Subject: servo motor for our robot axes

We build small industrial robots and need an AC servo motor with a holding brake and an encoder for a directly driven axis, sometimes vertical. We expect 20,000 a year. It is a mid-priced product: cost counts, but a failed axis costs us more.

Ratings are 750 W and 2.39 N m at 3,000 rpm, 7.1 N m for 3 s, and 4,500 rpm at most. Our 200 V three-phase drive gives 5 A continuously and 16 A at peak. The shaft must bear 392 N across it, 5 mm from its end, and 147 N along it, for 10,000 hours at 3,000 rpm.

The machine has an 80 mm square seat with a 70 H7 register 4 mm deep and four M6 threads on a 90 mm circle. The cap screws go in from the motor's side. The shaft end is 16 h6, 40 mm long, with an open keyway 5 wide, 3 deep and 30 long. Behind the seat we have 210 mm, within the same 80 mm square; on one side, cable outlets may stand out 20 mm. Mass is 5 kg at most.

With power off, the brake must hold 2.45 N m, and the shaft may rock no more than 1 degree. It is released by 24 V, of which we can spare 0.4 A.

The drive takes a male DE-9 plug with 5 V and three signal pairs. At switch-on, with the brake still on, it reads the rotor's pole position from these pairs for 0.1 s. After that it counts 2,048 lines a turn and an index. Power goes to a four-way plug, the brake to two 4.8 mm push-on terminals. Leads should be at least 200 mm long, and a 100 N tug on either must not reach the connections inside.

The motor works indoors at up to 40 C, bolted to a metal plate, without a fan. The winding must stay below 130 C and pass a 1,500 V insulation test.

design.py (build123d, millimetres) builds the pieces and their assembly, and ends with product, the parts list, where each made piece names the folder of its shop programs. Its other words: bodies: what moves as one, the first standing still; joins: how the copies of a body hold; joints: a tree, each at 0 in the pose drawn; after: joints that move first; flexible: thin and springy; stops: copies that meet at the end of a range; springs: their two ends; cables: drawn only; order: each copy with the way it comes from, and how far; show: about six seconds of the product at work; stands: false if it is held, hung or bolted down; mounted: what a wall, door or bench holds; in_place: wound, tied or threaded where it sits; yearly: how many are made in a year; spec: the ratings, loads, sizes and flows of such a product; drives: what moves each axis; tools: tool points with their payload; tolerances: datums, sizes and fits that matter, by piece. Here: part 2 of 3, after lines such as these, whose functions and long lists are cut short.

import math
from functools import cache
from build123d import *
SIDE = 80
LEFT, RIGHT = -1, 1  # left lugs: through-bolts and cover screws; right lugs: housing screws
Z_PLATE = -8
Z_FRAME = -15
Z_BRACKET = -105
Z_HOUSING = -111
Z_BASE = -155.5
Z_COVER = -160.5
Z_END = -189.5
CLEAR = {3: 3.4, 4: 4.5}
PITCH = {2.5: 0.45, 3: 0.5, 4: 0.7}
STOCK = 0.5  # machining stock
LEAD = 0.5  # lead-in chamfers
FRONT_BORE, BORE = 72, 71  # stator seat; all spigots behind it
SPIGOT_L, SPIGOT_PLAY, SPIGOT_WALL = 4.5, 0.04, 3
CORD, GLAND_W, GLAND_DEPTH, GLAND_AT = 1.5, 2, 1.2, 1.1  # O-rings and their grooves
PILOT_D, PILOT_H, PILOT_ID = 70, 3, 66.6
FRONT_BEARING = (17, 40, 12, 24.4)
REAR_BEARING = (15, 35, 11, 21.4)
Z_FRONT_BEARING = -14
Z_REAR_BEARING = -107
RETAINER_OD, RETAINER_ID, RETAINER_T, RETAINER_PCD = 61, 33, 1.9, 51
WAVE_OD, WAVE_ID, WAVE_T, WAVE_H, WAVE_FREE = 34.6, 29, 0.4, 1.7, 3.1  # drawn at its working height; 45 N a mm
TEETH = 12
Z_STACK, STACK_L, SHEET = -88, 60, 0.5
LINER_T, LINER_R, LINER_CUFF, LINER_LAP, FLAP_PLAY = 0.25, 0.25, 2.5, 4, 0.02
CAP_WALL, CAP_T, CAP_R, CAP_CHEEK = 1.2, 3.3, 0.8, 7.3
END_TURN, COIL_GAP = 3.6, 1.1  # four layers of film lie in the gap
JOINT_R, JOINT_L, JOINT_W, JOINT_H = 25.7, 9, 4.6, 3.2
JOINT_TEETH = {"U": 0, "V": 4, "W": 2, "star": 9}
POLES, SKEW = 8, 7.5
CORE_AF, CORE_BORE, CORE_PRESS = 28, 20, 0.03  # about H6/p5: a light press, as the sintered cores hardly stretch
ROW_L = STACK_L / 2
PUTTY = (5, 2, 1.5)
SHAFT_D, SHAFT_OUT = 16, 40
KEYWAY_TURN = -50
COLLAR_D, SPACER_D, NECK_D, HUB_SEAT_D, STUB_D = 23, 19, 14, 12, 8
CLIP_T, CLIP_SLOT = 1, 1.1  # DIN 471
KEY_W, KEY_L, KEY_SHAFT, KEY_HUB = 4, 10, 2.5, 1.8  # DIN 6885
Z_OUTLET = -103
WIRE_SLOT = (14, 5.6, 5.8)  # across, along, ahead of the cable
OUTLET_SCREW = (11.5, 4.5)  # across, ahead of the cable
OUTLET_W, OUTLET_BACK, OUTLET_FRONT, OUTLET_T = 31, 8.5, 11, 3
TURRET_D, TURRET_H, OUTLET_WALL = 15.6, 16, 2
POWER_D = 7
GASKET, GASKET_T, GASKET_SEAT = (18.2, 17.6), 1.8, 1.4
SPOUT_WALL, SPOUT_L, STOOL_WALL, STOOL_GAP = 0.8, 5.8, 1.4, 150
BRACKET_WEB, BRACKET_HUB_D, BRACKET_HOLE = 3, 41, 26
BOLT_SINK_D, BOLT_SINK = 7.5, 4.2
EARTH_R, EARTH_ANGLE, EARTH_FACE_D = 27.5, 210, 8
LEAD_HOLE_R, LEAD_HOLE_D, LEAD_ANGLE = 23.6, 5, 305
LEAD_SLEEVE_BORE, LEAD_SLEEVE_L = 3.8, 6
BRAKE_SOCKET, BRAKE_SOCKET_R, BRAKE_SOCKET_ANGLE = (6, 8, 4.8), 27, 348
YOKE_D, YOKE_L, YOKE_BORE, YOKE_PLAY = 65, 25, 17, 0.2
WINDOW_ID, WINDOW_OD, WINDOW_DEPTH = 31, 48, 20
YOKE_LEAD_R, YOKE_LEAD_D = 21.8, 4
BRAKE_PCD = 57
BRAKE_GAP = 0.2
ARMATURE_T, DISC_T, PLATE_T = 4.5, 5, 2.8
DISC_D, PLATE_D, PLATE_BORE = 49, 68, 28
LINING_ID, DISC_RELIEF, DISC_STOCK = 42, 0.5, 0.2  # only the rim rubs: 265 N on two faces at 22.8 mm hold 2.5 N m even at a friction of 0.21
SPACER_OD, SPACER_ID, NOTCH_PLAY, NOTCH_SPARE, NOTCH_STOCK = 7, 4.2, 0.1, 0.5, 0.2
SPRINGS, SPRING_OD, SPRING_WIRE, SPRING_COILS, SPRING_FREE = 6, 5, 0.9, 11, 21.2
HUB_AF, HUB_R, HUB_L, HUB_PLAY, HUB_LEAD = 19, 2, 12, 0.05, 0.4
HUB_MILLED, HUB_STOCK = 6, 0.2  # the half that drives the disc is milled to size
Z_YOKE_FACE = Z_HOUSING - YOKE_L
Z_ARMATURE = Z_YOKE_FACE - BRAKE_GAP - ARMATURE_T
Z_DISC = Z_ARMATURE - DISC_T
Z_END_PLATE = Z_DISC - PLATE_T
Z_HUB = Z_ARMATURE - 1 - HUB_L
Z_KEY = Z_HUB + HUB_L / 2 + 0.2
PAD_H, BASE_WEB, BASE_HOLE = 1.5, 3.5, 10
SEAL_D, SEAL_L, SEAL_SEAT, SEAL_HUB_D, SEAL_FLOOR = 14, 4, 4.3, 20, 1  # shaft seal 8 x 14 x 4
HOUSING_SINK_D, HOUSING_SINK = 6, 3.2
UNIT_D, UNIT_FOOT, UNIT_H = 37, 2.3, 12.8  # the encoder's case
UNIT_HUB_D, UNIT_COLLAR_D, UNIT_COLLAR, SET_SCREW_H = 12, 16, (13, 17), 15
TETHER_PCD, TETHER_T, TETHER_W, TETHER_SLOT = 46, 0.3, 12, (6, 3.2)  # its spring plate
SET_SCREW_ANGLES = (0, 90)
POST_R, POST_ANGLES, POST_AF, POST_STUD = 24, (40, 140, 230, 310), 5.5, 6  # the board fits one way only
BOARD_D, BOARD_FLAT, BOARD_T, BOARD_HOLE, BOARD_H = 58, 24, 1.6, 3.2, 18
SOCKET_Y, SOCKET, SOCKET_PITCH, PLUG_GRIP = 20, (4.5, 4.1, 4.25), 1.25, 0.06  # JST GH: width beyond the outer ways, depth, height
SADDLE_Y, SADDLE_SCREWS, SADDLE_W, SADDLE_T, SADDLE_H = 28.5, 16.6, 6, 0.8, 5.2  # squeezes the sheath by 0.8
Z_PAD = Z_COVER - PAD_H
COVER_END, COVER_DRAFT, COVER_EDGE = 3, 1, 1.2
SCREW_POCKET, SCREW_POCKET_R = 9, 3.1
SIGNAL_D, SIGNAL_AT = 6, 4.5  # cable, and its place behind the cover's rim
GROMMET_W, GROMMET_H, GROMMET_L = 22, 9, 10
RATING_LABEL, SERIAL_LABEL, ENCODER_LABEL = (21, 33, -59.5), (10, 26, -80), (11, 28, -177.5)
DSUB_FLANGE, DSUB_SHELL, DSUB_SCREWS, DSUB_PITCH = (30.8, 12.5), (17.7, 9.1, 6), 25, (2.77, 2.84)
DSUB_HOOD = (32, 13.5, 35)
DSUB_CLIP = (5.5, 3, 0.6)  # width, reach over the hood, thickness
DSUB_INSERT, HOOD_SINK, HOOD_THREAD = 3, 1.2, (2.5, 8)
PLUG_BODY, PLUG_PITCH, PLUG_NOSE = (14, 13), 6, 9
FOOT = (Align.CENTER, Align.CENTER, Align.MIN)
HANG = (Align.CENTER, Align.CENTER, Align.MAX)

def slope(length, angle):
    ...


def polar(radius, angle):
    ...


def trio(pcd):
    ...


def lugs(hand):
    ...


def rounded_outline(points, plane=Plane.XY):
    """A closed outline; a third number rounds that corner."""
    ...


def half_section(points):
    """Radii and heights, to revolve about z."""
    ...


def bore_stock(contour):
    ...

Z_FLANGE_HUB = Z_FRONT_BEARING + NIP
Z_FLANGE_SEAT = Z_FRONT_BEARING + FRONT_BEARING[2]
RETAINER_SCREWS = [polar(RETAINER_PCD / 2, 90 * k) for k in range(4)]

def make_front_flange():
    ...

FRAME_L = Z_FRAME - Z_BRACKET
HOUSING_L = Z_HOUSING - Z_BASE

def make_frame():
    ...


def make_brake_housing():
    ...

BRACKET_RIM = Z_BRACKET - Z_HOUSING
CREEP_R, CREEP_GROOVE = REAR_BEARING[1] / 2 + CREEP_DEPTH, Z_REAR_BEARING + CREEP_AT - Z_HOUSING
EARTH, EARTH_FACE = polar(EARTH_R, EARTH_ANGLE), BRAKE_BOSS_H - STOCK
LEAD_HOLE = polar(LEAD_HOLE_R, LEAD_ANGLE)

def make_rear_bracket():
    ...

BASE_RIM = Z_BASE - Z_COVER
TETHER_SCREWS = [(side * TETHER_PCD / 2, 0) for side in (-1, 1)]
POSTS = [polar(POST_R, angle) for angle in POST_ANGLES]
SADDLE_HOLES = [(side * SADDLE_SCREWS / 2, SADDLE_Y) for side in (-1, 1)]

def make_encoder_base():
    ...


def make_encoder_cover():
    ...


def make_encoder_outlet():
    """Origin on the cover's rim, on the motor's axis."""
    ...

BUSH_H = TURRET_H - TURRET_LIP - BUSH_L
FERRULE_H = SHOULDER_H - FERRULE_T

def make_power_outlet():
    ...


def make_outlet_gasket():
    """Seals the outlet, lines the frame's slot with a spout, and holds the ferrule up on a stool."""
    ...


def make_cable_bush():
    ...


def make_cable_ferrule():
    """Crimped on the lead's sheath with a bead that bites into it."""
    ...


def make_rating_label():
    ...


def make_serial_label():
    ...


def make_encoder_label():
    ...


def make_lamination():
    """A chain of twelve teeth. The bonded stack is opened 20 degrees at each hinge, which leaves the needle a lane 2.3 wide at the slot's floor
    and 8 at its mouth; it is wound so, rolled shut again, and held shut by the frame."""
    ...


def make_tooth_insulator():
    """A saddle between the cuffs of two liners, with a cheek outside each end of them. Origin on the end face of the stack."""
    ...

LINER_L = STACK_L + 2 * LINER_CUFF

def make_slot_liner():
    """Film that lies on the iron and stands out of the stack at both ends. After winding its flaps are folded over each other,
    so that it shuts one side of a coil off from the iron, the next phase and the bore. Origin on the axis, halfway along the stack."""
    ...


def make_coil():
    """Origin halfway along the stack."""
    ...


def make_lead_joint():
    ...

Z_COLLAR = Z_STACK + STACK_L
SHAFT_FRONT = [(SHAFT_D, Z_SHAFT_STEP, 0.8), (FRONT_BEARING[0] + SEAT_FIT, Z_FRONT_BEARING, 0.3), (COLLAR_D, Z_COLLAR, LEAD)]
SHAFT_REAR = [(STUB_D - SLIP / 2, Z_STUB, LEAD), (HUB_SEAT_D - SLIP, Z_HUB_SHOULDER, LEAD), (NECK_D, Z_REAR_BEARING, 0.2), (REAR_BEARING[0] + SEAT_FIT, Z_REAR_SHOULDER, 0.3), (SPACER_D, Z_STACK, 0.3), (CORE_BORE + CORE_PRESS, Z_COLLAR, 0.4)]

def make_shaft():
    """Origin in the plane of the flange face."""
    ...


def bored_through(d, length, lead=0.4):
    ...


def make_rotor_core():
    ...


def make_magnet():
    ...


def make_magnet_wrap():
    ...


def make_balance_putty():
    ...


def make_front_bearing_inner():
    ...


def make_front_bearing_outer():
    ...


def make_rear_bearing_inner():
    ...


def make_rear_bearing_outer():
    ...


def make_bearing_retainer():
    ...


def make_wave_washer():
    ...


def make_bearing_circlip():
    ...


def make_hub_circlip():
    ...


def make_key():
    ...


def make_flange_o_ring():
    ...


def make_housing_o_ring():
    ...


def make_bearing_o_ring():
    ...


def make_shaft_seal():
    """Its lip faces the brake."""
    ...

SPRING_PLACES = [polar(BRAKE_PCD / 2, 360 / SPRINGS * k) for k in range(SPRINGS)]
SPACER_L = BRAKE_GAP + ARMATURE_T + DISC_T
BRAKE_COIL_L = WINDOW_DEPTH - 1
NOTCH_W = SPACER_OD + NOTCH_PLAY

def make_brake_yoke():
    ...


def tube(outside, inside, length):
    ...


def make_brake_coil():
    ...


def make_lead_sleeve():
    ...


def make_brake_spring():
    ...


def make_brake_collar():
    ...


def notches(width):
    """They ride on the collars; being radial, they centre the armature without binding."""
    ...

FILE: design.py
def armature_blank():
    with BuildSketch() as section:
        Circle(YOKE_D / 2)
        add(notches(NOTCH_W - 2 * NOTCH_STOCK), mode=Mode.SUBTRACT)
        fillet(section.vertices().filter_by(lambda v: abs(math.hypot(v.X, v.Y) - YOKE_D / 2) < 0.01), 1.5)
        Circle(YOKE_BORE / 2, mode=Mode.SUBTRACT)
    return section.sketch


def make_brake_armature():
    with BuildPart() as armature:
        extrude(armature_blank(), amount=ARMATURE_T)
        extrude(notches(NOTCH_W), amount=ARMATURE_T, mode=Mode.SUBTRACT)
    return armature.part


def make_brake_end_plate():
    with BuildPart() as plate:
        add(tube(PLATE_D, PLATE_BORE, PLATE_T))
        with Locations(*trio(BRAKE_PCD)):
            Cylinder(CLEAR[4] / 2, PLATE_T, align=FOOT, mode=Mode.SUBTRACT)
    return plate.part


def hub_square(play=0.0):
    with BuildSketch() as square:
        RectangleRounded(HUB_AF + play, HUB_AF + play, HUB_R, rotation=45)
    return square.sketch


@cache
def disc_moulding():
    low, high, r = -DISC_STOCK, DISC_T + DISC_STOCK, LINING_ID / 2
    with BuildPart() as moulding:
        revolve(half_section([(0, DISC_RELIEF), (r - DISC_RELIEF, DISC_RELIEF), (r + DISC_STOCK, low), (DISC_D / 2, low), (DISC_D / 2, high), (r + DISC_STOCK, high), (r - DISC_RELIEF, DISC_T - DISC_RELIEF), (0, DISC_T - DISC_RELIEF)]), Axis.Z)
        extrude(hub_square(HUB_PLAY - 2 * DISC_STOCK), amount=DISC_T, mode=Mode.SUBTRACT)
        chamfer([edge for face in moulding.faces().filter_by(Axis.Z).sort_by(Axis.Z)[1:3] for edge in face.inner_wires()[0].edges()], LEAD + DISC_STOCK)  # leads the hub in
    return moulding.part


def make_friction_disc():
    with BuildPart() as disc:
        add(disc_moulding())
        Cylinder(DISC_D, DISC_T, align=FOOT, mode=Mode.INTERSECT)
        extrude(hub_square(HUB_PLAY), amount=DISC_T, mode=Mode.SUBTRACT)
    return disc.part


def hub_bore(d):
    with BuildSketch() as bore:
        Circle(d / 2)
        with Locations((0, HUB_SEAT_D / 2 + KEY_HUB)):
            RectangleRounded(KEY_W + 0.02, KEY_W, 0.2, align=(Align.CENTER, Align.MAX))
    return bore.sketch


def make_brake_hub():
    with BuildPart() as hub:
        extrude(hub_square(), amount=HUB_L)
        chamfer(hub.edges().group_by(Axis.Z)[-1], HUB_LEAD)
        extrude(hub_square(2 * HUB_STOCK), amount=HUB_L - HUB_MILLED)
        extrude(hub_bore(HUB_SEAT_D), amount=HUB_L, mode=Mode.SUBTRACT)
        revolve(bore_stock([(HUB_SEAT_D / 2, HUB_L - HUB_LEAD), (HUB_SEAT_D / 2 + HUB_LEAD, HUB_L)]), Axis.Z, mode=Mode.SUBTRACT)
    return hub.part


def make_brake_socket():
    """It opens toward +y."""
    w, long, high = BRAKE_SOCKET
    with BuildPart() as socket:
        Box(w, long, high, align=FOOT)
        with Locations((0, long / 4, 0.6)):
            Box(w - 1.2, long / 2, high - 1.2, align=FOOT, mode=Mode.SUBTRACT)
    return socket.part


def make_brake_plug():
    w, long, high = BRAKE_SOCKET
    with BuildPart() as plug:
        with Locations((0, long / 4, 0.6)):
            Box(w - 1.2 + PLUG_GRIP, long / 2, high - 1.2, align=FOOT)
        with Locations((0, long / 2 + 1, 0.3)):
            Box(w - 0.4, 2, high - 0.4, align=FOOT)
    return plug.part


# ---- Encoder: origin on the pad of the base, z rearward, y toward the outlets
UNIT_WAYS, LEAD_WAYS = 8, 9


def make_encoder_case():
    """With its bearings, lamp, lens and read head, and the spring plate that takes up the shaft's run-out and end float."""
    knee, t, tip = UNIT_D / 2 + 0.3, TETHER_T, TETHER_PCD / 2 + 4
    wing = [(UNIT_D / 4, UNIT_FOOT), (UNIT_D / 4, UNIT_FOOT - t), (knee, UNIT_FOOT - t), (knee, 0), (tip, 0), (tip, t), (knee + t, t), (knee + t, UNIT_FOOT)]
    with BuildPart() as case:
        revolve(half_section([(UNIT_HUB_D / 2 + 0.05, UNIT_FOOT), (UNIT_D / 2, UNIT_FOOT), (UNIT_D / 2, UNIT_H, 1), (UNIT_HUB_D / 2 + 0.05, UNIT_H)]), Axis.Z)
        for side in (-1, 1):
            extrude(half_section([(side * x, z) for x, z in wing]), amount=TETHER_W / 2, both=True)
        with BuildSketch():  # slots for the last degrees of setting
            with Locations(*TETHER_SCREWS):
                SlotOverall(*TETHER_SLOT, rotation=90)
        extrude(amount=t, mode=Mode.SUBTRACT)
    return case.part


def make_encoder_hub():
    """The hollow shaft that carries the code disc."""
    low, high = UNIT_COLLAR
    bore = [(r, z + UNIT_FOOT) for r, z in bored_through(STUB_D, high - UNIT_FOOT, 0.3)]
    with BuildPart() as hub:
        revolve(half_section([(UNIT_HUB_D / 2, UNIT_FOOT), (UNIT_HUB_D / 2, low), (UNIT_COLLAR_D / 2, low), (UNIT_COLLAR_D / 2, high), *bore[::-1]]), Axis.Z)
        for angle in SET_SCREW_ANGLES:
            with Locations(Plane((0, 0, SET_SCREW_H), z_dir=(*polar(1, angle), 0))):
                Cylinder(3 / 2, UNIT_COLLAR_D, align=FOOT, mode=Mode.SUBTRACT)
    return hub.part


def make_board_post():
    with BuildPart() as post:
        with BuildSketch():
            RegularPolygon(POST_AF / 2, 6, major_radius=False)
        extrude(amount=BOARD_H)
        revolve(half_section([(0, 0), *shank(3, POST_STUD)]), Axis.Z)
        with Locations((0, 0, BOARD_H)):
            Cylinder(3 / 2, POST_STUD + 1, align=HANG, mode=Mode.SUBTRACT)
    return post.part


def make_cable_saddle():
    half, t, tip = SIGNAL_D / 2 + 0.3, SADDLE_T, SADDLE_SCREWS / 2 + 3
    side = [(half, SADDLE_H, 2.2), (half, 0, 1.5 * t), (tip, 0), (tip, t), (half + t, t, 0.5 * t), (half + t, SADDLE_H + t, 2.2 + t)]
    with BuildPart() as saddle:
        extrude(half_section([*side, *[(-p[0], *p[1:]) for p in side[::-1]]]), amount=SADDLE_W / 2, both=True)
        with GridLocations(SADDLE_SCREWS, 0, 2, 1):
            Cylinder(CLEAR[3] / 2, t, align=FOOT, mode=Mode.SUBTRACT)
    return saddle.part


def make_encoder_board():
    with BuildPart() as board:
        with BuildSketch():
            Circle(BOARD_D / 2)
            Rectangle(BOARD_D, 2 * BOARD_FLAT, mode=Mode.INTERSECT)
            with Locations(*POSTS):
                Circle(BOARD_HOLE / 2, mode=Mode.SUBTRACT)
        extrude(amount=BOARD_T)
    return board.part


def board_socket(ways):
    w, deep, high = SOCKET[0] + SOCKET_PITCH * (ways - 1), *SOCKET[1:]
    with BuildPart() as socket:
        Box(w, deep, high, align=FOOT)
        with Locations((0, 0.5, 0.6)):
            Box(w - 2, deep - 1, high - 1.2, align=FOOT, mode=Mode.SUBTRACT)
    return socket.part


def board_plug(ways):
    w, deep, high = SOCKET[0] + SOCKET_PITCH * (ways - 1), *SOCKET[1:]
    with BuildPart() as plug:
        with Locations((0, 0.5, 0.6)):
            Box(w - 2 + PLUG_GRIP, deep - 1, high - 1.2, align=FOOT)
        with Locations((0, deep / 2 + 1, 0.3)):
            Box(w - 2, 2, high - 0.4, align=FOOT)
    return plug.part


def make_board_socket():
    return board_socket(LEAD_WAYS)


def make_board_plug():
    return board_plug(LEAD_WAYS)


def make_signal_socket():
    return board_socket(UNIT_WAYS)


def make_signal_plug():
    return board_plug(UNIT_WAYS)


# ---- Screws: origin under the head, shank toward -z
def shank(d, length):
    return [(d / 2, 0), (d / 2, 0.12 * d - length), (0.38 * d, -length), (0, -length)]


def cap_screw(d, length):
    head, key = {3: (5.5, 2.5), 4: (7, 3)}[d]
    with BuildPart() as screw:
        revolve(half_section([(0, d), (head / 2 - 0.1 * d, d), (head / 2, 0.9 * d), (head / 2, 0), *shank(d, length)]), Axis.Z)
        with BuildSketch(Plane.XY.offset(d)):
            RegularPolygon(key / 2, 6, major_radius=False)
        extrude(amount=-0.55 * d, mode=Mode.SUBTRACT)
    return screw.part


def pan_screw(head, high, stem):
    with BuildPart() as screw:
        revolve(half_section([(0, high), (head / 2, high, 0.55 * high), (head / 2, 0), *stem]), Axis.Z)
        with BuildSketch(Plane.XY.offset(high)):
            Rectangle(head / 2, head / 9)
            Rectangle(head / 9, head / 2)
        extrude(amount=-0.55 * high, mode=Mode.SUBTRACT)
    return screw.part


def make_through_bolt():
    return cap_screw(4, 100)


def make_brake_screw():
    return cap_screw(4, 45)


def make_housing_screw():
    return cap_screw(3, 55)


def make_cover_screw():
    return cap_screw(3, 25)


def make_pan_screw():
    return pan_screw(5.6, 2.4, shank(3, 8))


def make_board_screw():
    return pan_screw(5.6, 2.4, shank(3, 6))


def make_set_screw():
    with BuildPart() as screw:
        revolve(half_section([(0, 0), *shank(3, 4)]), Axis.Z)
        with BuildSketch():
            RegularPolygon(1.5 / 2, 6, major_radius=False)
        extrude(amount=-1.6, mode=Mode.SUBTRACT)
    return screw.part


# ---- Terminals and plugs
LUG_T, LUG_BARREL, LUG_END = 0.75, 3.3, 9
LOCK_WASHER = (6.2, 3.1, 0.8)


def make_earth_washer():
    """DIN 127 B, pressed flat."""
    with BuildPart() as washer:
        add(tube(*LOCK_WASHER))
        with Locations(Location((LOCK_WASHER[0] / 2, 0, LOCK_WASHER[2] / 2), (30, 0, 0))):
            Box(LOCK_WASHER[0] / 2 + 0.4, 0.25, 4 * LOCK_WASHER[2], mode=Mode.SUBTRACT)
    return washer.part


def make_earth_lug():
    with BuildPart() as lug:
        with BuildSketch():
            Circle(5.7 / 2)
            with Locations((2.4, 0)):
                Rectangle(4.8, 2.8)
            Circle(3.2 / 2, mode=Mode.SUBTRACT)
        extrude(amount=LUG_T)
        with BuildSketch(Plane.YZ.offset(LUG_END)):
            with Locations((0, LUG_BARREL / 2)):
                Circle(LUG_BARREL / 2)
                Circle(LUG_BARREL / 2 - LUG_T, mode=Mode.SUBTRACT)
        extrude(amount=-4.8)
    return lug.part


def d_shape(width, height, radius):
    lean = slope(height / 2, 10)
    return rounded_outline([(lean - width / 2, -height / 2, radius), (width / 2 - lean, -height / 2, radius), (width / 2 + lean, height / 2, radius), (-width / 2 - lean, height / 2, radius)])


def make_encoder_plug():
    """Origin behind the flange; it mates toward +z."""
    (w, h, nose), (wide, reach, t) = DSUB_SHELL, DSUB_CLIP
    with BuildPart() as plug:
        with BuildSketch():
            RectangleRounded(*DSUB_FLANGE, 1)
        extrude(amount=0.8)
        extrude(d_shape(w, h, 2.6), amount=nose + 0.8)
        extrude(d_shape(w - 0.8, h - 0.8, 2.2), amount=nose + 0.8, mode=Mode.SUBTRACT)
        extrude(d_shape(w, h, 2.6), amount=-4)
        extrude(d_shape(w - 0.4, h - 0.4, 2.4), amount=-DSUB_INSERT, mode=Mode.SUBTRACT)
        with GridLocations(DSUB_SCREWS, 0, 2, 1):  # locking screws in their clips
            Cylinder(2.85 / 2, 5, align=FOOT)
            with Locations((0, 0, 0.8)):
                Box(wide, DSUB_HOOD[1] + 2 * t, t, align=FOOT)
                with GridLocations(0, DSUB_HOOD[1] + t, 1, 2):
                    Box(wide, t, 0.8 + reach, align=HANG)
    return plug.part


def make_encoder_plug_pins():
    w, h, nose = DSUB_SHELL
    with BuildPart() as pins:
        extrude(d_shape(w - 0.8, h - 0.8, 2.2), amount=0.8)
        extrude(d_shape(w - 0.4, h - 0.4, 2.4), amount=-DSUB_INSERT)  # shut in by the shell
        for count, side in ((5, 1), (4, -1)):
            with Locations((0, side * DSUB_PITCH[1] / 2)), GridLocations(DSUB_PITCH[0], 0, count, 1):
                Cylinder(0.5, nose, align=FOOT)
    return pins.part


HOOD_SCREWS = [(side * x, z) for x, z in ((8, -21), (8.6, -31)) for side in (-1, 1)]  # the rear pair draws the cable clamp shut


def make_encoder_plug_hood():
    w, t, long = DSUB_HOOD
    side = [(w / 2, 0), (w / 2, -17, 2), (12, -23, 1), (12, -long, 2)]
    with BuildPart() as hood:
        extrude(rounded_outline([*side, *[(-p[0], *p[1:]) for p in side[::-1]]], Plane.XZ), amount=t / 2, both=True)
        chamfer(hood.faces().sort_by(Axis.Y)[0].edges() + hood.faces().sort_by(Axis.Y)[-1].edges(), 0.8)
        extrude(d_shape(*DSUB_SHELL[:2], 2.6), amount=-4, mode=Mode.SUBTRACT)
        with Locations((0, 0, -long)):
            Cylinder(SIGNAL_D / 2, 8, align=FOOT, mode=Mode.SUBTRACT)
        with BuildSketch(Plane.XZ.offset(-t / 2)):
            with Locations(*HOOD_SCREWS):
                Circle(2.3)
            with Locations((0, 4 - long)):
                RectangleRounded(10, 4.5, 0.8)
        extrude(amount=HOOD_SINK, mode=Mode.SUBTRACT)
        with BuildSketch(Plane.XZ.offset(-t / 2)):
            with Locations(*HOOD_SCREWS):
                Circle(HOOD_THREAD[0] / 2)
        extrude(amount=t, mode=Mode.SUBTRACT)
        with Locations((0, t / 2 - HOOD_SINK - 0.8, 4 - long)):  # the clamp's foot lies under the window's rim
            Box(12, 1.6, 4.5, mode=Mode.SUBTRACT)
    return hood.part


def make_hood_screw():
    with BuildPart() as head:
        revolve(half_section([(0, 1.6), (2.2, 1.6, 0.8), (2.2, 0), *shank(*HOOD_THREAD)]), Axis.Z)
        with Locations((0, 0, 1.6)):
            Box(5, 0.6, 1.2, mode=Mode.SUBTRACT)
    return head.part


def make_hood_clamp():
    with BuildPart() as clamp:
        with BuildSketch():
            RectangleRounded(10, 4.5, 0.8)
        extrude(amount=1.6)
        fillet(clamp.edges().group_by(Axis.Z)[-1], 0.5)
        Box(12, 4.5, 1.6, align=HANG)
    return clamp.part


def make_power_plug():
    """Origin where the wires enter; it mates toward +z."""
    side, long = PLUG_BODY
    with BuildPart() as plug:
        with BuildSketch():
            RectangleRounded(side, side, 0.6)
        extrude(amount=long)
        with BuildSketch(Plane.XY.offset(long)):
            with GridLocations(PLUG_PITCH, PLUG_PITCH, 2, 2):
                RectangleRounded(PLUG_PITCH - 0.6, PLUG_PITCH - 0.6, 0.9)
        extrude(amount=PLUG_NOSE)
        latch = [(side / 2, 5), (side / 2 + 2.6, 5), (side / 2 + 2.6, long + 6), (side / 2 + 0.2, long + 4), (side / 2 + 1.4, long + 4), (side / 2 + 1.4, 8), (side / 2, 8)]
        extrude(rounded_outline(latch, Plane.XZ), amount=2, both=True)
        with GridLocations(PLUG_PITCH, PLUG_PITCH, 2, 2):
            Cylinder(1.8, long + PLUG_NOSE, align=FOOT, mode=Mode.SUBTRACT)
    return plug.part


def make_power_contact():
    with BuildPart() as pin:
        revolve(half_section([(0, 0), (1.8, 0), (1.8, 9), (0.8, 10), (0.8, 18, 0.7), (0, 18)]), Axis.Z)
    return pin.part


def make_brake_terminal():
    """A 4.8 mm push-on receptacle; the wire enters at the origin."""
    with BuildPart() as terminal:
        with BuildSketch(Plane.XY.offset(4)):
            SlotOverall(5.6, 2.2)
        extrude(amount=6)
        with BuildSketch(Plane.XY.offset(5)):
            Rectangle(4.8, 0.6)
        extrude(amount=5, mode=Mode.SUBTRACT)
        Cylinder(1.05, 4, align=FOOT)
    return terminal.part


# ---- Places: the motor lies on its flat, shaft toward +x
AXIS = Location(Plane((0, 0, SIDE / 2), x_dir=(0, 1, 0), z_dir=(1, 0, 0)))
ABOUT = Rot(0, 180, 0)
LAYERS = round(STACK_L / SHEET)
TOOTH_ANGLES = [360 / TEETH * k for k in range(TEETH)]
Z_MIDDLE = Z_STACK + STACK_L / 2
Z_COIL_END = Z_STACK - CAP_T - END_TURN
ROWS = [(Z_STACK + ROW_L, 0), (Z_STACK, SKEW)]


def at(z, x=0.0, y=0.0, turn=0.0):
    return AXIS * Location((x, y, z), (0, 0, turn))


def on_top(z, high=0.0):
    return Location((z, 0, SIDE + high), (0, 0, -90))


def aimed(origin, toward, across):
    z_dir, x_dir = Vector(toward).normalized(), Vector(across)
    return Location(Plane(origin, x_dir=x_dir - z_dir * x_dir.dot(z_dir), z_dir=z_dir))


ENCODER = at(Z_PAD) * ABOUT
OUTLET = on_top(Z_OUTLET)
BOARD_TOP = ENCODER * Pos(0, 0, BOARD_H + BOARD_T)
LEAD_SOCKET, UNIT_SOCKET = (BOARD_TOP * Rot(0, 0, turn) * Pos(0, SOCKET_Y) for turn in (0, 180))
BRAKE_PLUG = at(Z_HOUSING + BRACKET_WEB, turn=BRAKE_SOCKET_ANGLE) * Pos(BRAKE_SOCKET_R, 0)
EARTH_LUG = at(Z_HOUSING + EARTH_FACE, *EARTH, turn=EARTH_ANGLE - 100)
JOINTS = {name: at(Z_COIL_END, turn=TOOTH_ANGLES[tooth]) * Pos(JOINT_R, 0, 0) for name, tooth in JOINT_TEETH.items()}
DSUB = aimed((-79, -47, 87), (0.8, -0.44, -0.41), (0.4, 0.88, 0.27))
HOOD_TOP = DSUB * Pos(0, DSUB_HOOD[1] / 2 - HOOD_SINK, 0)
PLUG = aimed((-88, -67, 84), (0.72, -0.66, -0.2), (0.55, 0.75, -0.35))
TERMINALS = [aimed((-102, -63, 96), (-0.8, -0.55, -0.2), (0.4, -0.4, -0.8)), aimed((-103, -58, 97), (0.8, 0.2, 0.45), (0, 0.6, -0.8))]
CONTACTS = [PLUG * Pos(x * PLUG_PITCH / 2, y * PLUG_PITCH / 2, 2) for x, y in ((-1, 1), (1, 1), (1, -1), (-1, -1))]
FACING_UP = Rot(-90, 0, 0)

if __name__ == "__main__":
    lamination, insulator, liner, coil, joint = make_lamination(), make_tooth_insulator(), make_slot_liner(), make_coil(), make_lead_joint()
    core, magnet, wrap, putty, seal = make_rotor_core(), make_magnet(), make_magnet_wrap(), make_balance_putty(), make_housing_o_ring()
    spring, collar, contact, terminal, hood_screw = make_brake_spring(), make_brake_collar(), make_power_contact(), make_brake_terminal(), make_hood_screw()
    bolt, brake_screw, housing_screw, cover_screw = make_through_bolt(), make_brake_screw(), make_housing_screw(), make_cover_screw()
    pan, board_screw, set_screw, post = make_pan_screw(), make_board_screw(), make_set_screw(), make_board_post()
    groove = GLAND_AT + GLAND_W / 2
    assembly = Compound(children=[
        at(0) * make_front_flange(),  # Front flange-1
        at(Z_FRAME) * make_frame(),  # Frame-1
        at(Z_HOUSING) * make_rear_bracket(),  # Rear bracket-1
        at(Z_HOUSING) * make_brake_housing(),  # Brake housing-1
        at(Z_COVER) * make_encoder_base(),  # Encoder base-1
        at(Z_COVER) * make_encoder_cover(),  # Encoder cover-1
        at(Z_FRAME - groove) * make_flange_o_ring(),  # Flange O-ring-1
        *[at(z) * seal for z in (Z_BRACKET + groove, Z_HOUSING - groove, Z_BASE + groove)],  # Housing O-ring
        *[at(Z_HOUSING + BOLT_SINK, *place) * ABOUT * bolt for place in lugs(LEFT)],  # Through-bolt, thread lock
        *[at(Z_COVER + HOUSING_SINK, *place) * ABOUT * housing_screw for place in lugs(RIGHT)],  # Housing screw, thread lock
        *[at(Z_END + SCREW_POCKET, *place) * ABOUT * cover_screw for place in lugs(LEFT)],  # Cover screw, thread lock
        *[at(Z_STACK + SHEET * layer) * lamination for layer in range(LAYERS)],  # Stator lamination
        *[at(Z_MIDDLE, turn=angle) * Rot(flip, 0, 0) * liner for angle in TOOTH_ANGLES for flip in (0, 180)],  # Slot liner
        *[at(Z_MIDDLE, turn=angle) * Rot(flip, 0, 0) * Pos(0, 0, STACK_L / 2) * insulator for angle in TOOTH_ANGLES for flip in (0, 180)],  # Tooth insulator
        *[at(Z_MIDDLE, turn=angle) * coil for angle in TOOTH_ANGLES],  # Stator coil
        *[place * joint for place in JOINTS.values()],  # Winding terminal
        EARTH_LUG * make_earth_lug(),  # Earth lug-1
        EARTH_LUG * Pos(0, 0, LUG_T) * make_earth_washer(),  # Earth washer-1
        EARTH_LUG * Pos(0, 0, LUG_T + LOCK_WASHER[2]) * pan,  # Earth screw-1
        at(0, turn=KEYWAY_TURN) * make_shaft(),  # Shaft-1
        *[at(z, turn=turn) * core for z, turn in ROWS],  # Rotor core
        *[at(z, turn=turn + 360 / POLES * k) * magnet for z, turn in ROWS for k in range(POLES)],  # Rotor magnet
        *[at(z, turn=turn) * wrap for z, turn in ROWS],  # Magnet wrap
        *[place * Pos(CORE_AF / 2 - PUTTY[1] / 2 - 0.2, 0, 0) * putty for place in (at(Z_COLLAR), at(Z_STACK, turn=SKEW) * ABOUT)],  # Balance putty
        at(Z_FRONT_BEARING) * make_front_bearing_inner(),  # Front bearing inner ring-1
        at(Z_FRONT_BEARING) * make_front_bearing_outer(),  # Front bearing outer ring-1
        at(Z_REAR_BEARING) * make_rear_bearing_inner(),  # Rear bearing inner ring-1
        at(Z_REAR_BEARING) * make_rear_bearing_outer(),  # Rear bearing outer ring-1
        at(Z_FLANGE_SEAT) * make_bearing_circlip(),  # Bearing circlip-1
        at(Z_FRONT_BEARING - RETAINER_T) * make_bearing_retainer(),  # Bearing retainer-1
        *[at(Z_FRONT_BEARING - RETAINER_T, *place) * ABOUT * pan for place in RETAINER_SCREWS],  # Retainer screw, thread lock
        at(Z_REAR_BEARING - WAVE_H) * make_wave_washer(),  # Wave washer-1
        at(Z_HOUSING + CREEP_GROOVE + GLAND_W / 2) * make_bearing_o_ring(),  # Bearing O-ring-1
        at(Z_YOKE_FACE) * make_brake_yoke(),  # Brake yoke-1
        at(Z_YOKE_FACE + WINDOW_DEPTH - BRAKE_COIL_L) * make_brake_coil(),  # Brake coil-1
        at(Z_HOUSING, *LEAD_HOLE) * make_lead_sleeve(),  # Lead sleeve-1
        BRAKE_PLUG * make_brake_socket(),  # Brake socket-1
        BRAKE_PLUG * make_brake_plug(),  # Brake plug-1
        *[at(Z_YOKE_FACE - BRAKE_GAP, *place) * spring for place in SPRING_PLACES],  # Brake spring
        at(Z_ARMATURE) * make_brake_armature(),  # Brake armature-1
        at(Z_DISC, turn=KEYWAY_TURN) * make_friction_disc(),  # Friction disc-1
        *[at(Z_DISC, *place) * collar for place in trio(BRAKE_PCD)],  # Brake collar
        at(Z_END_PLATE) * make_brake_end_plate(),  # Brake end plate-1
        *[at(Z_END_PLATE, *place) * ABOUT * brake_screw for place in trio(BRAKE_PCD)],  # Brake screw, thread lock
        at(Z_KEY, turn=KEYWAY_TURN) * Pos(0, HUB_SEAT_D / 2 - KEY_SHAFT) * FACING_UP * Rot(0, 0, 90) * make_key(),  # Key-1
        at(Z_HUB, turn=KEYWAY_TURN) * make_brake_hub(),  # Brake hub-1
        at(Z_HUB - CLIP_T) * make_hub_circlip(),  # Hub circlip-1
        at(Z_PAD + SEAL_SEAT - SEAL_L) * make_shaft_seal(),  # Shaft seal-1
        ENCODER * make_encoder_case(),  # Encoder case-1
        ENCODER * make_encoder_hub(),  # Encoder hub-1
        *[ENCODER * Pos(*place, TETHER_T) * pan for place in TETHER_SCREWS],  # Encoder screw, thread lock
        *[ENCODER * Location(Plane((*polar(SHAFT_REAR[0][0] / 2 + 4, angle), SET_SCREW_H), z_dir=(*polar(1, angle), 0))) * set_screw for angle in SET_SCREW_ANGLES],  # Set screw, thread lock
        *[ENCODER * Pos(*place) * post for place in POSTS],  # Board post, thread lock
        ENCODER * Pos(0, 0, BOARD_H) * make_encoder_board(),  # Encoder board-1
        *[BOARD_TOP * Pos(*place) * board_screw for place in POSTS],  # Board screw, thread lock
        LEAD_SOCKET * make_board_socket(),  # Board socket-1
        LEAD_SOCKET * make_board_plug(),  # Board plug-1
        UNIT_SOCKET * make_signal_socket(),  # Signal socket-1
        UNIT_SOCKET * make_signal_plug(),  # Signal plug-1
        ENCODER * Pos(0, SADDLE_Y) * make_cable_saddle(),  # Cable clamp-1
        *[ENCODER * Pos(*place, SADDLE_T) * pan for place in SADDLE_HOLES],  # Clamp screw, thread lock
        at(Z_COVER) * make_encoder_outlet(),  # Encoder outlet-1
        OUTLET * make_outlet_gasket(),  # Outlet gasket-1
        OUTLET * make_power_outlet(),  # Power outlet-1
        OUTLET * Pos(0, 0, BUSH_H) * make_cable_bush(),  # Cable bush-1
        OUTLET * Pos(0, 0, FERRULE_H) * make_cable_ferrule(),  # Cable ferrule-1
        *[OUTLET * Pos(side * OUTLET_SCREW[0], OUTLET_SCREW[1], OUTLET_T) * pan for side in (-1, 1)],  # Outlet screw, thread lock
        on_top(RATING_LABEL[2]) * make_rating_label(),  # Rating label-1
        on_top(SERIAL_LABEL[2]) * make_serial_label(),  # Serial label-1
        on_top(ENCODER_LABEL[2], -slope(Z_COVER + STOCK - ENCODER_LABEL[2], COVER_DRAFT)) * Rot(COVER_DRAFT, 0, 0) * make_encoder_label(),  # Encoder label-1
        DSUB * make_encoder_plug(),  # Encoder plug-1
        DSUB * make_encoder_plug_pins(),  # Encoder plug pins-1
        DSUB * make_encoder_plug_hood(),  # Encoder plug hood-1
        *[HOOD_TOP * Pos(x, 0, z) * FACING_UP * hood_screw for x, z in HOOD_SCREWS],  # Hood screw
        HOOD_TOP * Pos(0, 0, 4 - DSUB_HOOD[2]) * FACING_UP * make_hood_clamp(),  # Hood clamp-1
        PLUG * make_power_plug(),  # Power plug-1
        *[place * contact for place in CONTACTS],  # Power contact
        *[place * terminal for place in TERMINALS],  # Brake terminal
    ])


# ---- Wiring
def spot(place, *point):
    return (place * Pos(*point)).position


def heading(place, *way):
    return spot(place, *way) - place.position


def round_axis(radius, angle, z):
    return spot(AXIS, *polar(radius, angle), z)


def wire(d, finish, points, first=None, last=None):
    """A cable through points, leaving and arriving along first and last."""
    points = [Vector(p) for p in points]
    runs = [b - a for a, b in zip(points, points[1:])]
    ways = [Vector(first or runs[0]), *[a.normalized() * b.length + b.normalized() * a.length for a, b in zip(runs, runs[1:])], Vector(last or runs[-1])]
    return {"d": d, "finish": finish, "through": [["housing", [round(v, 2) for v in p], [round(v, 3) for v in w.normalized()]] for p, w in zip(points, ways)]}


UP, DOWN, FORWARD, BACK = (0, 0, 1), (0, 0, -1), (1, 0, 0), (-1, 0, 0)
PHASE_D, BRAKE_WIRE_D, LINK_D, SIGNAL_WIRE_D, SLEEVE_D = 1.8, 1.2, 1.4, 0.7, 8.5
COLOURS = {"U": "red plastic", "V": "white plastic", "W": "blue plastic", "earth": "#6fb043 plastic"}
SLEEVING = "#e6d9a8 plastic"
SHEATH_END = FERRULE_H - 0.5
SLEEVE_TOP, SLEEVE_END = Vector(-108, -55, 121), Vector(-107, -58, 105)
POWER_LOOP = [spot(OUTLET, 0, 0, SHEATH_END), spot(OUTLET, 0, 0, TURRET_H + 4), (-100, 0, 124), (-93, -1, 151), (-89, -4, 178), (-90, -15, 200), (-94, -29, 198), (-101, -42, 175), (-107, -49, 148), SLEEVE_TOP]
SIGNAL_START = Vector(Z_COVER - SIGNAL_AT, 0, SIDE / 2 + SADDLE_Y - SADDLE_W / 2 - 1)
SIGNAL_LOOP = [SIGNAL_START, *[(SIGNAL_START.X, 0, SIDE + GROMMET_H + above) for above in (-2, 1)], (-156, 1, 111), (-137, 3, 133), (-120, 4, 155), (-111, 0, 177), (-117, -8, 190), (-130, -18, 180), (-138, -22, 156), (-131, -22, 128), spot(DSUB, 0, 0, -DSUB_HOOD[2] - 2), spot(DSUB, 0, 0, 8 - DSUB_HOOD[2])]


def out_of_sheath(x):
    """A core from the sheath's end down through the gasket's spout."""
    ahead = WIRE_SLOT[2] - 0.3
    return [spot(OUTLET, -0.5 * x, 2.4 - abs(x) / 2, SHEATH_END), spot(OUTLET, -x, ahead, GASKET_T / 2), spot(OUTLET, -x, ahead - 0.2, -SPOUT_L)]


def phase_wire(name, x, side, over=()):
    end = spot(JOINTS[name], 0, side * JOINT_L / 2, -JOINT_H / 2)
    return wire(PHASE_D, COLOURS[name], [*out_of_sheath(x), *over, end], DOWN, heading(JOINTS[name], 0, -side, 0))


def link(radius, a, b, lift=LINK_D / 2):
    """Sleeved magnet wire from the coil on tooth a to that on tooth b."""
    count = 2 * abs(b - a)
    return [round_axis(radius, 360 / TEETH * (a + (b - a) * k / count), Z_COIL_END - (lift if 0 < k < count else LINK_D / 2)) for k in range(count + 1)]


def star_link(radius, a, side):
    b = JOINT_TEETH["star"]
    return [*link(radius, a, b, 1.6 * LINK_D)[:-2], spot(JOINTS["star"], (radius - JOINT_R) / 3, side * JOINT_L / 2, -JOINT_H / 2)]

def brake_wires(side):
    """From the lead to the plug, and from the socket to the coil."""
    long, high, r = BRAKE_SOCKET[1], BRAKE_SOCKET[2] / 2, BRAKE_SOCKET_R + side * 0.7
    sleeve = at(Z_HOUSING, turn=LEAD_ANGLE) * Pos(0, side * 0.65)
    to_plug = [*out_of_sheath(1.5 + side * 0.6), round_axis(r + 1, 76, Z_BRACKET + 3.5), round_axis(r, 55, Z_BRACKET + 3.2), round_axis(r, 21, Z_BRACKET + 3.2), spot(BRAKE_PLUG, side, long / 2 + 2, high)]
    to_coil = [spot(BRAKE_PLUG, side, -long / 2, high), round_axis(r - 2, LEAD_ANGLE + 14, Z_BRACKET + 3), spot(sleeve, LEAD_HOLE_R + 0.3, 0, LEAD_SLEEVE_L), spot(sleeve, LEAD_HOLE_R - 0.8, 0, 0), spot(sleeve, YOKE_LEAD_R + 0.5, 0, WINDOW_DEPTH - YOKE_L)]
    return [wire(BRAKE_WIRE_D, "black plastic", to_plug, DOWN, heading(BRAKE_PLUG, 0, -1, 0)), wire(BRAKE_WIRE_D, "black plastic", to_coil, heading(BRAKE_PLUG, 0, -1, 0), BACK)]


def into_socket(socket, way, colour, points, first):
    """A thin wire round the board's edge into its way of a plug."""
    x, back, high = SOCKET_PITCH * way, SOCKET[1] / 2 + 2, SOCKET[2] / 2
    return wire(SIGNAL_WIRE_D, f"{colour} plastic", [*points, spot(socket, x, back + 6, high - 5), spot(socket, x, back, high)], first, heading(socket, 0, -1, 0))


LINK_R = {"U": 30.7, "V": 22.4, "W": 29.1}
# Both leads come finished, with their plugs. The power lead's cores are insulated for 600 V; links and joints are sleeved, laced to the end turns and varnished.
# Supplies, all from the cabinet, which also holds the fuses and the overload protection:
#   motor: drive on 200 V, three phases, 4.4 A rms, 13.9 A peak -> power plug U, V, W -> 0.75 mm2 cores -> winding terminals -> four coils in series -> star point
#   earth: power plug, fourth way -> green-yellow core -> earth lug on a spot face of the rear bracket -> bare joint faces and screws -> the other housings
#   brake: 24 V, 0.32 A through the cabinet's relay and varistor -> two brass terminals -> brake plug and socket -> brake coil; the stop button drops this relay and the drive's contactor
#   encoder: 5 V, 0.15 A from the drive -> D-sub -> board plug -> board -> signal plug -> encoder, which gives A, B, Z and the pole tracks U, V, W
#   the board's three RS-422 pairs carry U, V and W for the first 0.12 s, so that the drive knows the poles with the brake still on; then A, B and Z
CABLES = [
    wire(POWER_D, "black rubber", POWER_LOOP, UP, SLEEVE_END - SLEEVE_TOP),
    wire(SLEEVE_D, "black rubber", [SLEEVE_TOP, SLEEVE_END]),
    wire(SIGNAL_D, "black rubber", SIGNAL_LOOP, UP),
    *[wire(PHASE_D, COLOURS[name], [SLEEVE_END + Vector(start), over, place.position], SLEEVE_END - SLEEVE_TOP, heading(PLUG, 0, 0, 1))
      for name, place, start, over in zip(COLOURS, CONTACTS, [(0, -2, 0), (1, -0.5, 0), (2, 1.5, 0), (-2, 0.5, 0)], [(-102, -64, 94), (-100, -61.5, 94.5), (-99, -59, 94), (-106, -62, 85)])],
    *[wire(BRAKE_WIRE_D, "black plastic", [SLEEVE_END + Vector(0, y, 0), place.position], SLEEVE_END - SLEEVE_TOP, heading(place, 0, 0, 1)) for y, place in zip((-1, 2), TERMINALS)],
    phase_wire("V", -2.6, -1),
    phase_wire("W", -0.7, 1),
    phase_wire("U", 4, 1, [round_axis(28, 62, Z_COIL_END - 4.4), round_axis(27, 35, Z_COIL_END - 3.8)]),
    wire(PHASE_D, COLOURS["earth"], [*out_of_sheath(-4.5), round_axis(28, 118, Z_COIL_END - 5), round_axis(27, 150, Z_COIL_END - 5.5), spot(EARTH_LUG, LUG_END, 0, LUG_BARREL / 2)], DOWN, heading(EARTH_LUG, -1, 0, 0)),
    *brake_wires(-1), *brake_wires(1),
    *[wire(LINK_D, SLEEVING, link(LINK_R[name], JOINT_TEETH[name] + 3 * k, JOINT_TEETH[name] + 3 * k + 3)) for name in LINK_R for k in range(3)],
    wire(LINK_D, SLEEVING, star_link(LINK_R["V"], JOINT_TEETH["V"] + 9, 1)),
    wire(LINK_D, SLEEVING, star_link(LINK_R["W"], JOINT_TEETH["W"] + 9, 1)),
    *[into_socket(LEAD_SOCKET, k - 4, colour, [SIGNAL_START + Vector(0.8 * (k % 2) - 0.4, 1.8 - 0.45 * k, 0), spot(ENCODER, 0.8 * (k - 4), SADDLE_Y - 7.5, 7.5)], DOWN)
      for k, colour in enumerate(("grey", "white", "green", "white", "yellow", "white", "blue", "black", "red"))],
    *[into_socket(UNIT_SOCKET, k - 3.5, colour, [spot(ENCODER, *polar(UNIT_D / 2, 279 - 2.5 * k), UNIT_H / 2), spot(ENCODER, 3.5 - k, -SOCKET_Y - 7, UNIT_H - 4)], DOWN)
      for k, colour in enumerate(("white", "grey", "brown", "yellow", "green", "blue", "black", "red"))],
]


# ---- Product
def copies(name, count):
    return [f"{name}-{k + 1}" for k in range(count)]


def made(name, material, finish, **more):
    return {name: {"folder": name.lower().replace(" ", "_"), "material": material, "finish": finish, **more}}


def put(names, way, travel, **more):
    return {"put": [names] if isinstance(names, str) else names, "from": [round(v, 4) for v in way], "travel": travel, **more}


def first(name):
    return {"put": [name]}


def outward(angle):
    return heading(AXIS, *polar(1, angle), 0)


def spigot_lands(bore, z, way, **more):
    """Both lands of a spigot, on either side of its O-ring, are h6."""
    return [{"at": [(bore - SPIGOT_PLAY) / 2, 0, z + way * along], "size": "h6", **more} for along in (SPIGOT_L - 2 * LEAD, GLAND_AT / 2)]


def square_flats(play, z):
    return [plate((*polar((HUB_AF + play) / 2, 45 + 90 * k), z)) for k in range(4)]


def plate(size):
    return [round(v, 2) for v in size]


LAMINATIONS, LINERS, INSULATORS, COILS = copies("Stator lamination", LAYERS), copies("Slot liner", 2 * TEETH), copies("Tooth insulator", 2 * TEETH), copies("Stator coil", TEETH)
MAGNETS, CORES, WRAPS, PUTTIES = copies("Rotor magnet", 2 * POLES), copies("Rotor core", 2), copies("Magnet wrap", 2), copies("Balance putty", 2)
SET_SCREWS, BRAKE_SPRINGS, TERMINAL_JOINTS = copies("Set screw, thread lock", 2), copies("Brake spring", SPRINGS), copies("Winding terminal", len(JOINTS))
*PHASE_JOINTS, STAR_JOINT = TERMINAL_JOINTS
DSUB_PARTS = ["Encoder plug-1", "Encoder plug pins-1", "Encoder plug hood-1", *copies("Hood screw", len(HOOD_SCREWS)), "Hood clamp-1"]
DSUB_NAME, PLUG_NAME = "D-sub plug DE-9 male, solder cups, with hood, cable clamp and locking screws", "nylon power plug, 4 ways with latch and crimp pins, 600 V 15 A"
UNIT_NAME = "hollow-shaft optical encoder with its own bearings and spring plate, 37 x 17, bore 8, 2048 lines, index and U V W for 8 poles, 5 V 80 mA, 300 kHz, 115 C"
CENTRE = [0, 0, SIDE / 2]
SEAT_BAND = [-0.03, 0]  # on every bore that takes a spigot; with h6 on these the play is 0.01 to 0.06

product = {
    "name": "AC servo motor, 750 W, with holding brake and encoder",
    "yearly": 20000,
    "pieces": {
        **made("Front flange", "aluminium A380", "black paint"),  # painted as cast; its face and pilot are then turned bright
        **made("Frame", "aluminium 6063-T6", "black paint"),
        **made("Rear bracket", "aluminium A380", "black paint"),
        **made("Brake housing", "aluminium 6063-T6", "black paint"),
        **made("Encoder base", "aluminium A380", "black paint"),
        **made("Encoder cover", "aluminium A380", "black paint"),
        **made("Stator lamination", "electrical steel M400-50A", "steel"),
        **made("Tooth insulator", "PBT-GF30 V0", "#d9d2bd plastic"),
        **made("Shaft", "steel C45", "bright steel"),
        **made("Rotor core", "sintered steel", "steel"),
        **made("Bearing retainer", "structural steel S355", "zinc steel"),
        **made("Brake yoke", "sintered steel", "blackened steel"),  # soft magnetic iron powder
        **made("Brake spring", "spring steel", "steel"),
        **made("Brake armature", "mild steel S235", "steel"),
        **made("Friction disc", "bakelite", "#5a4632 plastic"),
        **made("Brake collar", "free-cutting steel 11SMnPb30", "steel"),
        **made("Brake end plate", "mild steel S235", "steel"),
        **made("Brake hub", "sintered steel", "steel"),
        **made("Encoder board", "FR4", "green"),
        **made("Encoder outlet", "rubber NBR", "black rubber"),
        **made("Power outlet", "PBT-GF30 V0", "black plastic"),
        **made("Outlet gasket", "rubber NBR", "black rubber"),
        **made("Cable bush", "rubber NBR", "black rubber"),
        **made("Rating label", "PET", "#b4c4c0 plastic"),
        **made("Serial label", "PET", "white plastic"),
        **made("Encoder label", "PET", "#a9b0a8 plastic"),
        # Only the film, wire and tape of the liners, coils and wraps are bought; the maker creases and winds them, and a coil or wrap is drawn as one solid
        "Slot liner": {"bought": f"polyester slot insulation film {LINER_T} x {LINER_L:g}, 130 C, 15 kV, cut from the roll", "material": "PET", "finish": "white plastic", "grams": 0.8},
        # 42 turns lie in five layers and fill 76 % of the coil's section; 0.79 ohm a phase lose 62 W hot, and the winding reaches 110 C in a room at 40 C
        "Stator coil": {"bought": "enamelled copper wire 0.85 mm, class F, 42 turns wound on the tooth, 200 V motor winding", "material": "copper", "finish": "copper", "grams": 33},
        "Winding terminal": {"bought": "copper crimp splice terminal 1.5 mm2 in a glass-silicone sleeve", "material": "copper", "finish": "#e6d9a8 plastic", "grams": 0.6},
        "Earth lug": {"bought": "crimp ring terminal M3, 0.5-1.5 mm2, bare", "material": "copper, tinned", "finish": "tin", "grams": 0.42},
        "Rotor magnet": {"bought": "neodymium loaf magnet N40SH, 30 x 10.6 x 3.3", "material": "neodymium", "finish": "nickel", "grams": 6.2},
        "Magnet wrap": {"bought": "glass-fibre banding tape in epoxy, wound and cured", "material": "glass fibre in epoxy", "finish": "#8a8f5a plastic", "grams": 5},
        "Balance putty": {"bought": "epoxy balancing putty", "material": "epoxy", "finish": "blue plastic", "grams": 0.03},
        # Both bearings are sealed and greased, with clearance C3 for their k5 journals (6203-2RS C3, 6202-2RS C3); balls and seals are drawn as part of the outer ring
        "Front bearing inner ring": {"bought": "BEARING 6203"},
        "Front bearing outer ring": {"bought": "BEARING 6203"},
        "Rear bearing inner ring": {"bought": "BEARING 6202"},
        "Rear bearing outer ring": {"bought": "BEARING 6202"},
        "Bearing circlip": {"bought": "shaft circlip DIN 471 17 x 1, groove 16.2 x 1.1", "material": "spring steel", "finish": "blackened spring steel", "grams": 0.833},
        "Hub circlip": {"bought": "shaft circlip DIN 471 12 x 1, groove 11.5 x 1.1", "material": "spring steel", "finish": "blackened spring steel", "grams": 0.5},
        "Wave washer": {"bought": f"wave spring washer for bearing 6202, 34.6 x 29 x 0.4, {WAVE_FREE} high when free, 60 N at {WAVE_H}", "material": "spring steel", "finish": "bright steel", "grams": 0.878, "flexible": True},
        "Key": {"bought": "parallel key DIN6885 A 4 x 4 x 10, steel C45", "material": "steel C45", "finish": "bright steel", "grams": 1.15},
        "Brake coil": {"bought": "enamelled copper wire 0.25 mm, class F, 1730 turns, 75 ohms, potted: brake coil 24 V 7.7 W, 2.45 N m", "material": "copper", "finish": "copper", "grams": 108},
        "Lead sleeve": {"bought": "silicone insulating sleeve 3.8 x 5, cut to 6, as a grommet", "material": "silicone", "finish": "#e6d9a8 plastic", "grams": 0.06},
        "Brake socket": {"bought": "keyed wire-to-wire socket, 2 ways, 2 mm pitch, 2 A 100 V, 120 C", "material": "PBT-GF30", "finish": "white plastic", "grams": 0.3},
        "Brake plug": {"bought": "keyed plug, 2 ways, 2 mm pitch, 2 A 100 V, 120 C", "material": "PBT-GF30", "finish": "white plastic", "grams": 0.2},
        "Shaft seal": {"bought": "shaft seal 8 x 14 x 4, FKM, springless, greased", "material": "rubber FKM", "finish": "#5a3a2a plastic", "grams": 0.7},  # keeps the brake's dust from the encoder
        "Bearing O-ring": {"bought": "ORING 35x1.5", "material": "rubber FKM"},
        "Flange O-ring": {"bought": "ORING 69x1.5", "material": "rubber NBR"},
        "Housing O-ring": {"bought": "ORING 68x1.5", "material": "rubber NBR"},
        "Through-bolt, thread lock": {"bought": "ISO4762 M4x100"},
        "Brake screw, thread lock": {"bought": "ISO4762 M4x45"},
        "Housing screw, thread lock": {"bought": "ISO4762 M3x55"},
        "Cover screw, thread lock": {"bought": "ISO4762 M3x25", "finish": "blackened steel"},
        "Retainer screw, thread lock": {"bought": "ISO7045 M3x8"},
        "Earth washer": {"bought": "spring lock washer M3, DIN 127 B, 3.1 x 6.2 x 0.8", "material": "zinc steel", "finish": "zinc steel", "grams": 0.114},
        "Earth screw": {"bought": "ISO7045 M3x8"},
        "Encoder screw, thread lock": {"bought": "ISO7045 M3x8"},
        "Clamp screw, thread lock": {"bought": "ISO7045 M3x8"},
        "Outlet screw, thread lock": {"bought": "ISO7045 M3x8", "finish": "blackened steel"},  # which also seals their holes
        "Board screw, thread lock": {"bought": "ISO7045 M3x6"},
        "Board post, thread lock": {"bought": "hexagon spacer M3 x 18, male and female, 5.5 across flats", "material": "brass", "finish": "nickel", "grams": 3.9, "threads": [
            {"male": True, "d": 3, "pitch": PITCH[3], "from": [0, 0, 0], "to": [0, 0, -POST_STUD]}, {"male": False, "d": 3, "pitch": PITCH[3], "from": [0, 0, BOARD_H], "to": [0, 0, BOARD_H - POST_STUD - 1]}]},
        "Set screw, thread lock": {"bought": "ISO4026 M3x4"},
        "Encoder case": {"bought": UNIT_NAME, "material": "aluminium", "finish": "aluminium", "grams": 28},
        "Encoder hub": {"bought": UNIT_NAME, "material": "stainless steel", "finish": "bright steel", "grams": 9, "threads": [
            {"male": False, "d": 3, "pitch": PITCH[3], "from": plate((*polar(UNIT_COLLAR_D / 2, angle), SET_SCREW_H)), "to": plate((*polar(STUB_D / 2, angle), SET_SCREW_H))} for angle in SET_SCREW_ANGLES]},
        "Cable clamp": {"bought": "two-hole saddle cable clamp for 6 mm cable, M3", "material": "zinc steel", "finish": "zinc steel", "grams": 1},
        "Cable ferrule": {"bought": "crimp flange for cable strain relief, 7 mm cable, hexagon 10", "material": "brass", "finish": "tin", "grams": 0.8},
        "Signal socket": {"bought": "board socket JST SM08B-GHS-TB, 8 ways, 1 A", "material": "PA6", "finish": "#e8e0c8 plastic", "grams": 0.3},
        "Signal plug": {"bought": "keyed plug JST GHR-08V-S, 8 ways, 1 A", "material": "PBT-GF30", "finish": "white plastic", "grams": 0.3},
        "Board socket": {"bought": "board socket JST SM09B-GHS-TB, 9 ways, 1 A", "material": "PA6", "finish": "#e8e0c8 plastic", "grams": 0.3},
        "Board plug": {"bought": "keyed plug JST GHR-09V-S, 9 ways, 1 A", "material": "PBT-GF30", "finish": "white plastic", "grams": 0.3},
        "Encoder plug": {"bought": DSUB_NAME, "material": "steel", "finish": "nickel", "grams": 7},
        "Encoder plug pins": {"bought": DSUB_NAME, "material": "brass", "finish": "brass", "grams": 1.5},
        "Encoder plug hood": {"bought": DSUB_NAME, "material": "ABS", "finish": "#26363a plastic", "grams": 12,
                              "threads": [{"male": False, "d": HOOD_THREAD[0], "pitch": PITCH[HOOD_THREAD[0]], "from": [x, DSUB_HOOD[1] / 2 - HOOD_SINK, z], "to": [x, -DSUB_HOOD[1] / 2, z]} for x, z in HOOD_SCREWS]},
        "Hood screw": {"bought": DSUB_NAME, "material": "steel", "finish": "nickel", "grams": 0.45, "threads": [{"male": True, "d": HOOD_THREAD[0], "pitch": PITCH[HOOD_THREAD[0]], "from": [0, 0, 0], "to": [0, 0, -HOOD_THREAD[1]]}]},
        "Hood clamp": {"bought": DSUB_NAME, "material": "steel", "finish": "nickel", "grams": 1.2},
        "Power plug": {"bought": PLUG_NAME, "material": "PA6", "finish": "#e4e6dc plastic", "grams": 3},
        "Power contact": {"bought": PLUG_NAME, "material": "brass", "finish": "tin", "grams": 0.4},
        "Brake terminal": {"bought": "push-on crimp terminal 4.8 mm, brass, 6 A", "material": "brass", "finish": "brass", "grams": 0.5},
    },
    "tolerances": {
        "Front flange": {"general": "ISO 2768-mK", "datums": [[SIDE / 2 - 2, 0, Z_FRAME], spigot_lands(FRONT_BORE, Z_FRAME, -1)[0]["at"]], "features": [
            *spigot_lands(FRONT_BORE, Z_FRAME, -1),
            {"at": [PILOT_D / 2, 0, PILOT_H / 2], "size": "h7", "position": 0.04, "ra": 1.6},
            {"at": [FRONT_BEARING[1] / 2, 0, Z_PLATE], "size": "H7", "position": 0.02, "ra": 0.8},
            {"at": [*polar(FRONT_BEARING[1] / 2 + 2, 20), Z_FLANGE_HUB], "place": 0.02},
            {"at": [FRONT_BEARING[1] / 2 - 1.5, 0, Z_FLANGE_SEAT], "place": 0.02}]},
        "Rear bracket": {"general": "ISO 2768-mK", "datums": [[SIDE / 2 - 2, 0, BRACKET_RIM], spigot_lands(BORE, BRACKET_RIM, 1)[0]["at"]], "features": [
            *spigot_lands(BORE, BRACKET_RIM, 1), *spigot_lands(BORE, 0, -1, position=0.04),
            *[{"at": [REAR_BEARING[1] / 2, 0, z], "size": "H6", "position": 0.02, "ra": 0.8} for z in (CREEP_GROOVE - GLAND_W, CREEP_GROOVE + 2 * GLAND_W)]]},
        "Frame": {"general": "ISO 2768-mK", "datums": [[SIDE / 2 - 2, 0, 0], [FRONT_BORE / 2, 0, Z_MIDDLE - Z_FRAME]], "features": [
            {"at": [FRONT_BORE / 2, 0, Z_MIDDLE - Z_FRAME], "size": SEAT_BAND, "ra": 1.6},
            {"at": [BORE / 2, 0, SPIGOT_L - FRAME_L], "size": SEAT_BAND, "position": 0.02, "ra": 1.6}]},
        "Brake housing": {"general": "ISO 2768-mK", "datums": [[SIDE / 2 - 2, 0, 0], [BORE / 2, 0, -HOUSING_L / 2]], "features": [
            {"at": [BORE / 2, 0, -HOUSING_L / 2], "size": SEAT_BAND, "ra": 1.6}]},
        "Encoder base": {"general": "ISO 2768-mK", "datums": [[SIDE / 2 - 2, 0, BASE_RIM], spigot_lands(BORE, BASE_RIM, 1)[0]["at"]], "features": [
            *spigot_lands(BORE, BASE_RIM, 1),
            {"at": [SEAL_D / 2, 0, SEAL_SEAT / 2 - PAD_H], "size": "H8", "position": 0.05, "ra": 1.6}]},
        "Shaft": {"general": "ISO 2768-mK", "datums": [[0, COLLAR_D / 2 - 2.2, Z_FRONT_BEARING], [0, SHAFT_FRONT[1][0] / 2, Z_PLATE]], "features": [
            {"at": [SHAFT_D / 2, 0, SHAFT_OUT / 2], "size": "h6", "position": 0.02, "ra": 0.8},
            {"at": [SHAFT_FRONT[1][0] / 2, 0, Z_PLATE], "size": "h5", "ra": 0.4},
            {"at": [SHAFT_REAR[5][0] / 2, 0, Z_MIDDLE], "size": "h5"},
            {"at": [SHAFT_REAR[0][0] / 2, 0, Z_PAD], "size": "h6", "position": 0.02, "ra": 0.4},
            {"at": [SHAFT_REAR[3][0] / 2, 0, Z_REAR_BEARING + REAR_BEARING[2] / 2], "size": "h5", "position": 0.01, "ra": 0.4}]},
        "Rotor core": {"general": "ISO 2768-mK", "datums": [[CORE_AF / 2 - 1, 0, 0], [CORE_BORE / 2, 0, ROW_L / 2]], "features": [{"at": [CORE_BORE / 2, 0, ROW_L / 2], "size": "H6"}]},
        "Friction disc": {"general": "ISO 2768-mK", "datums": [[DISC_D / 2 - 2, 0, 0], *square_flats(HUB_PLAY, DISC_T / 2)[:2]], "features": [
            {"at": [DISC_D / 2 - 2, 0, DISC_T], "place": 0.03}, *[{"at": flat, "place": 0.02} for flat in square_flats(HUB_PLAY, DISC_T / 2)[2:]]]},
        "Brake hub": {"general": "ISO 2768-mK", "datums": [[HUB_AF / 2, 0, 0], *square_flats(0, HUB_L - HUB_MILLED / 2)[:2]], "features": [
            {"at": flat, "place": 0.02} for flat in square_flats(0, HUB_L - HUB_MILLED / 2)[2:]]},
        "Brake armature": {"general": "ISO 2768-mK", "datums": [[DISC_D / 2 - 3, 0, 0]], "features": [{"at": [DISC_D / 2 - 3, 0, ARMATURE_T], "place": 0.02}]},
        "Brake collar": {"general": "ISO 2768-mK", "datums": [[SPACER_OD / 2 - 0.5, 0, 0]], "features": [{"at": [SPACER_OD / 2 - 0.5, 0, SPACER_L], "place": 0.02}]},
    },
    "bodies": {
        "housing": ["Front flange-1"],
        "rotor": ["Shaft-1", *CORES, *MAGNETS, *WRAPS, *PUTTIES, "Front bearing inner ring-1", "Rear bearing inner ring-1", "Bearing circlip-1", "Key-1", "Brake hub-1", "Hub circlip-1", "Friction disc-1", "Encoder hub-1", *SET_SCREWS],  # the friction disc also floats 0.1 along its hub
        "armature": ["Brake armature-1"],
    },
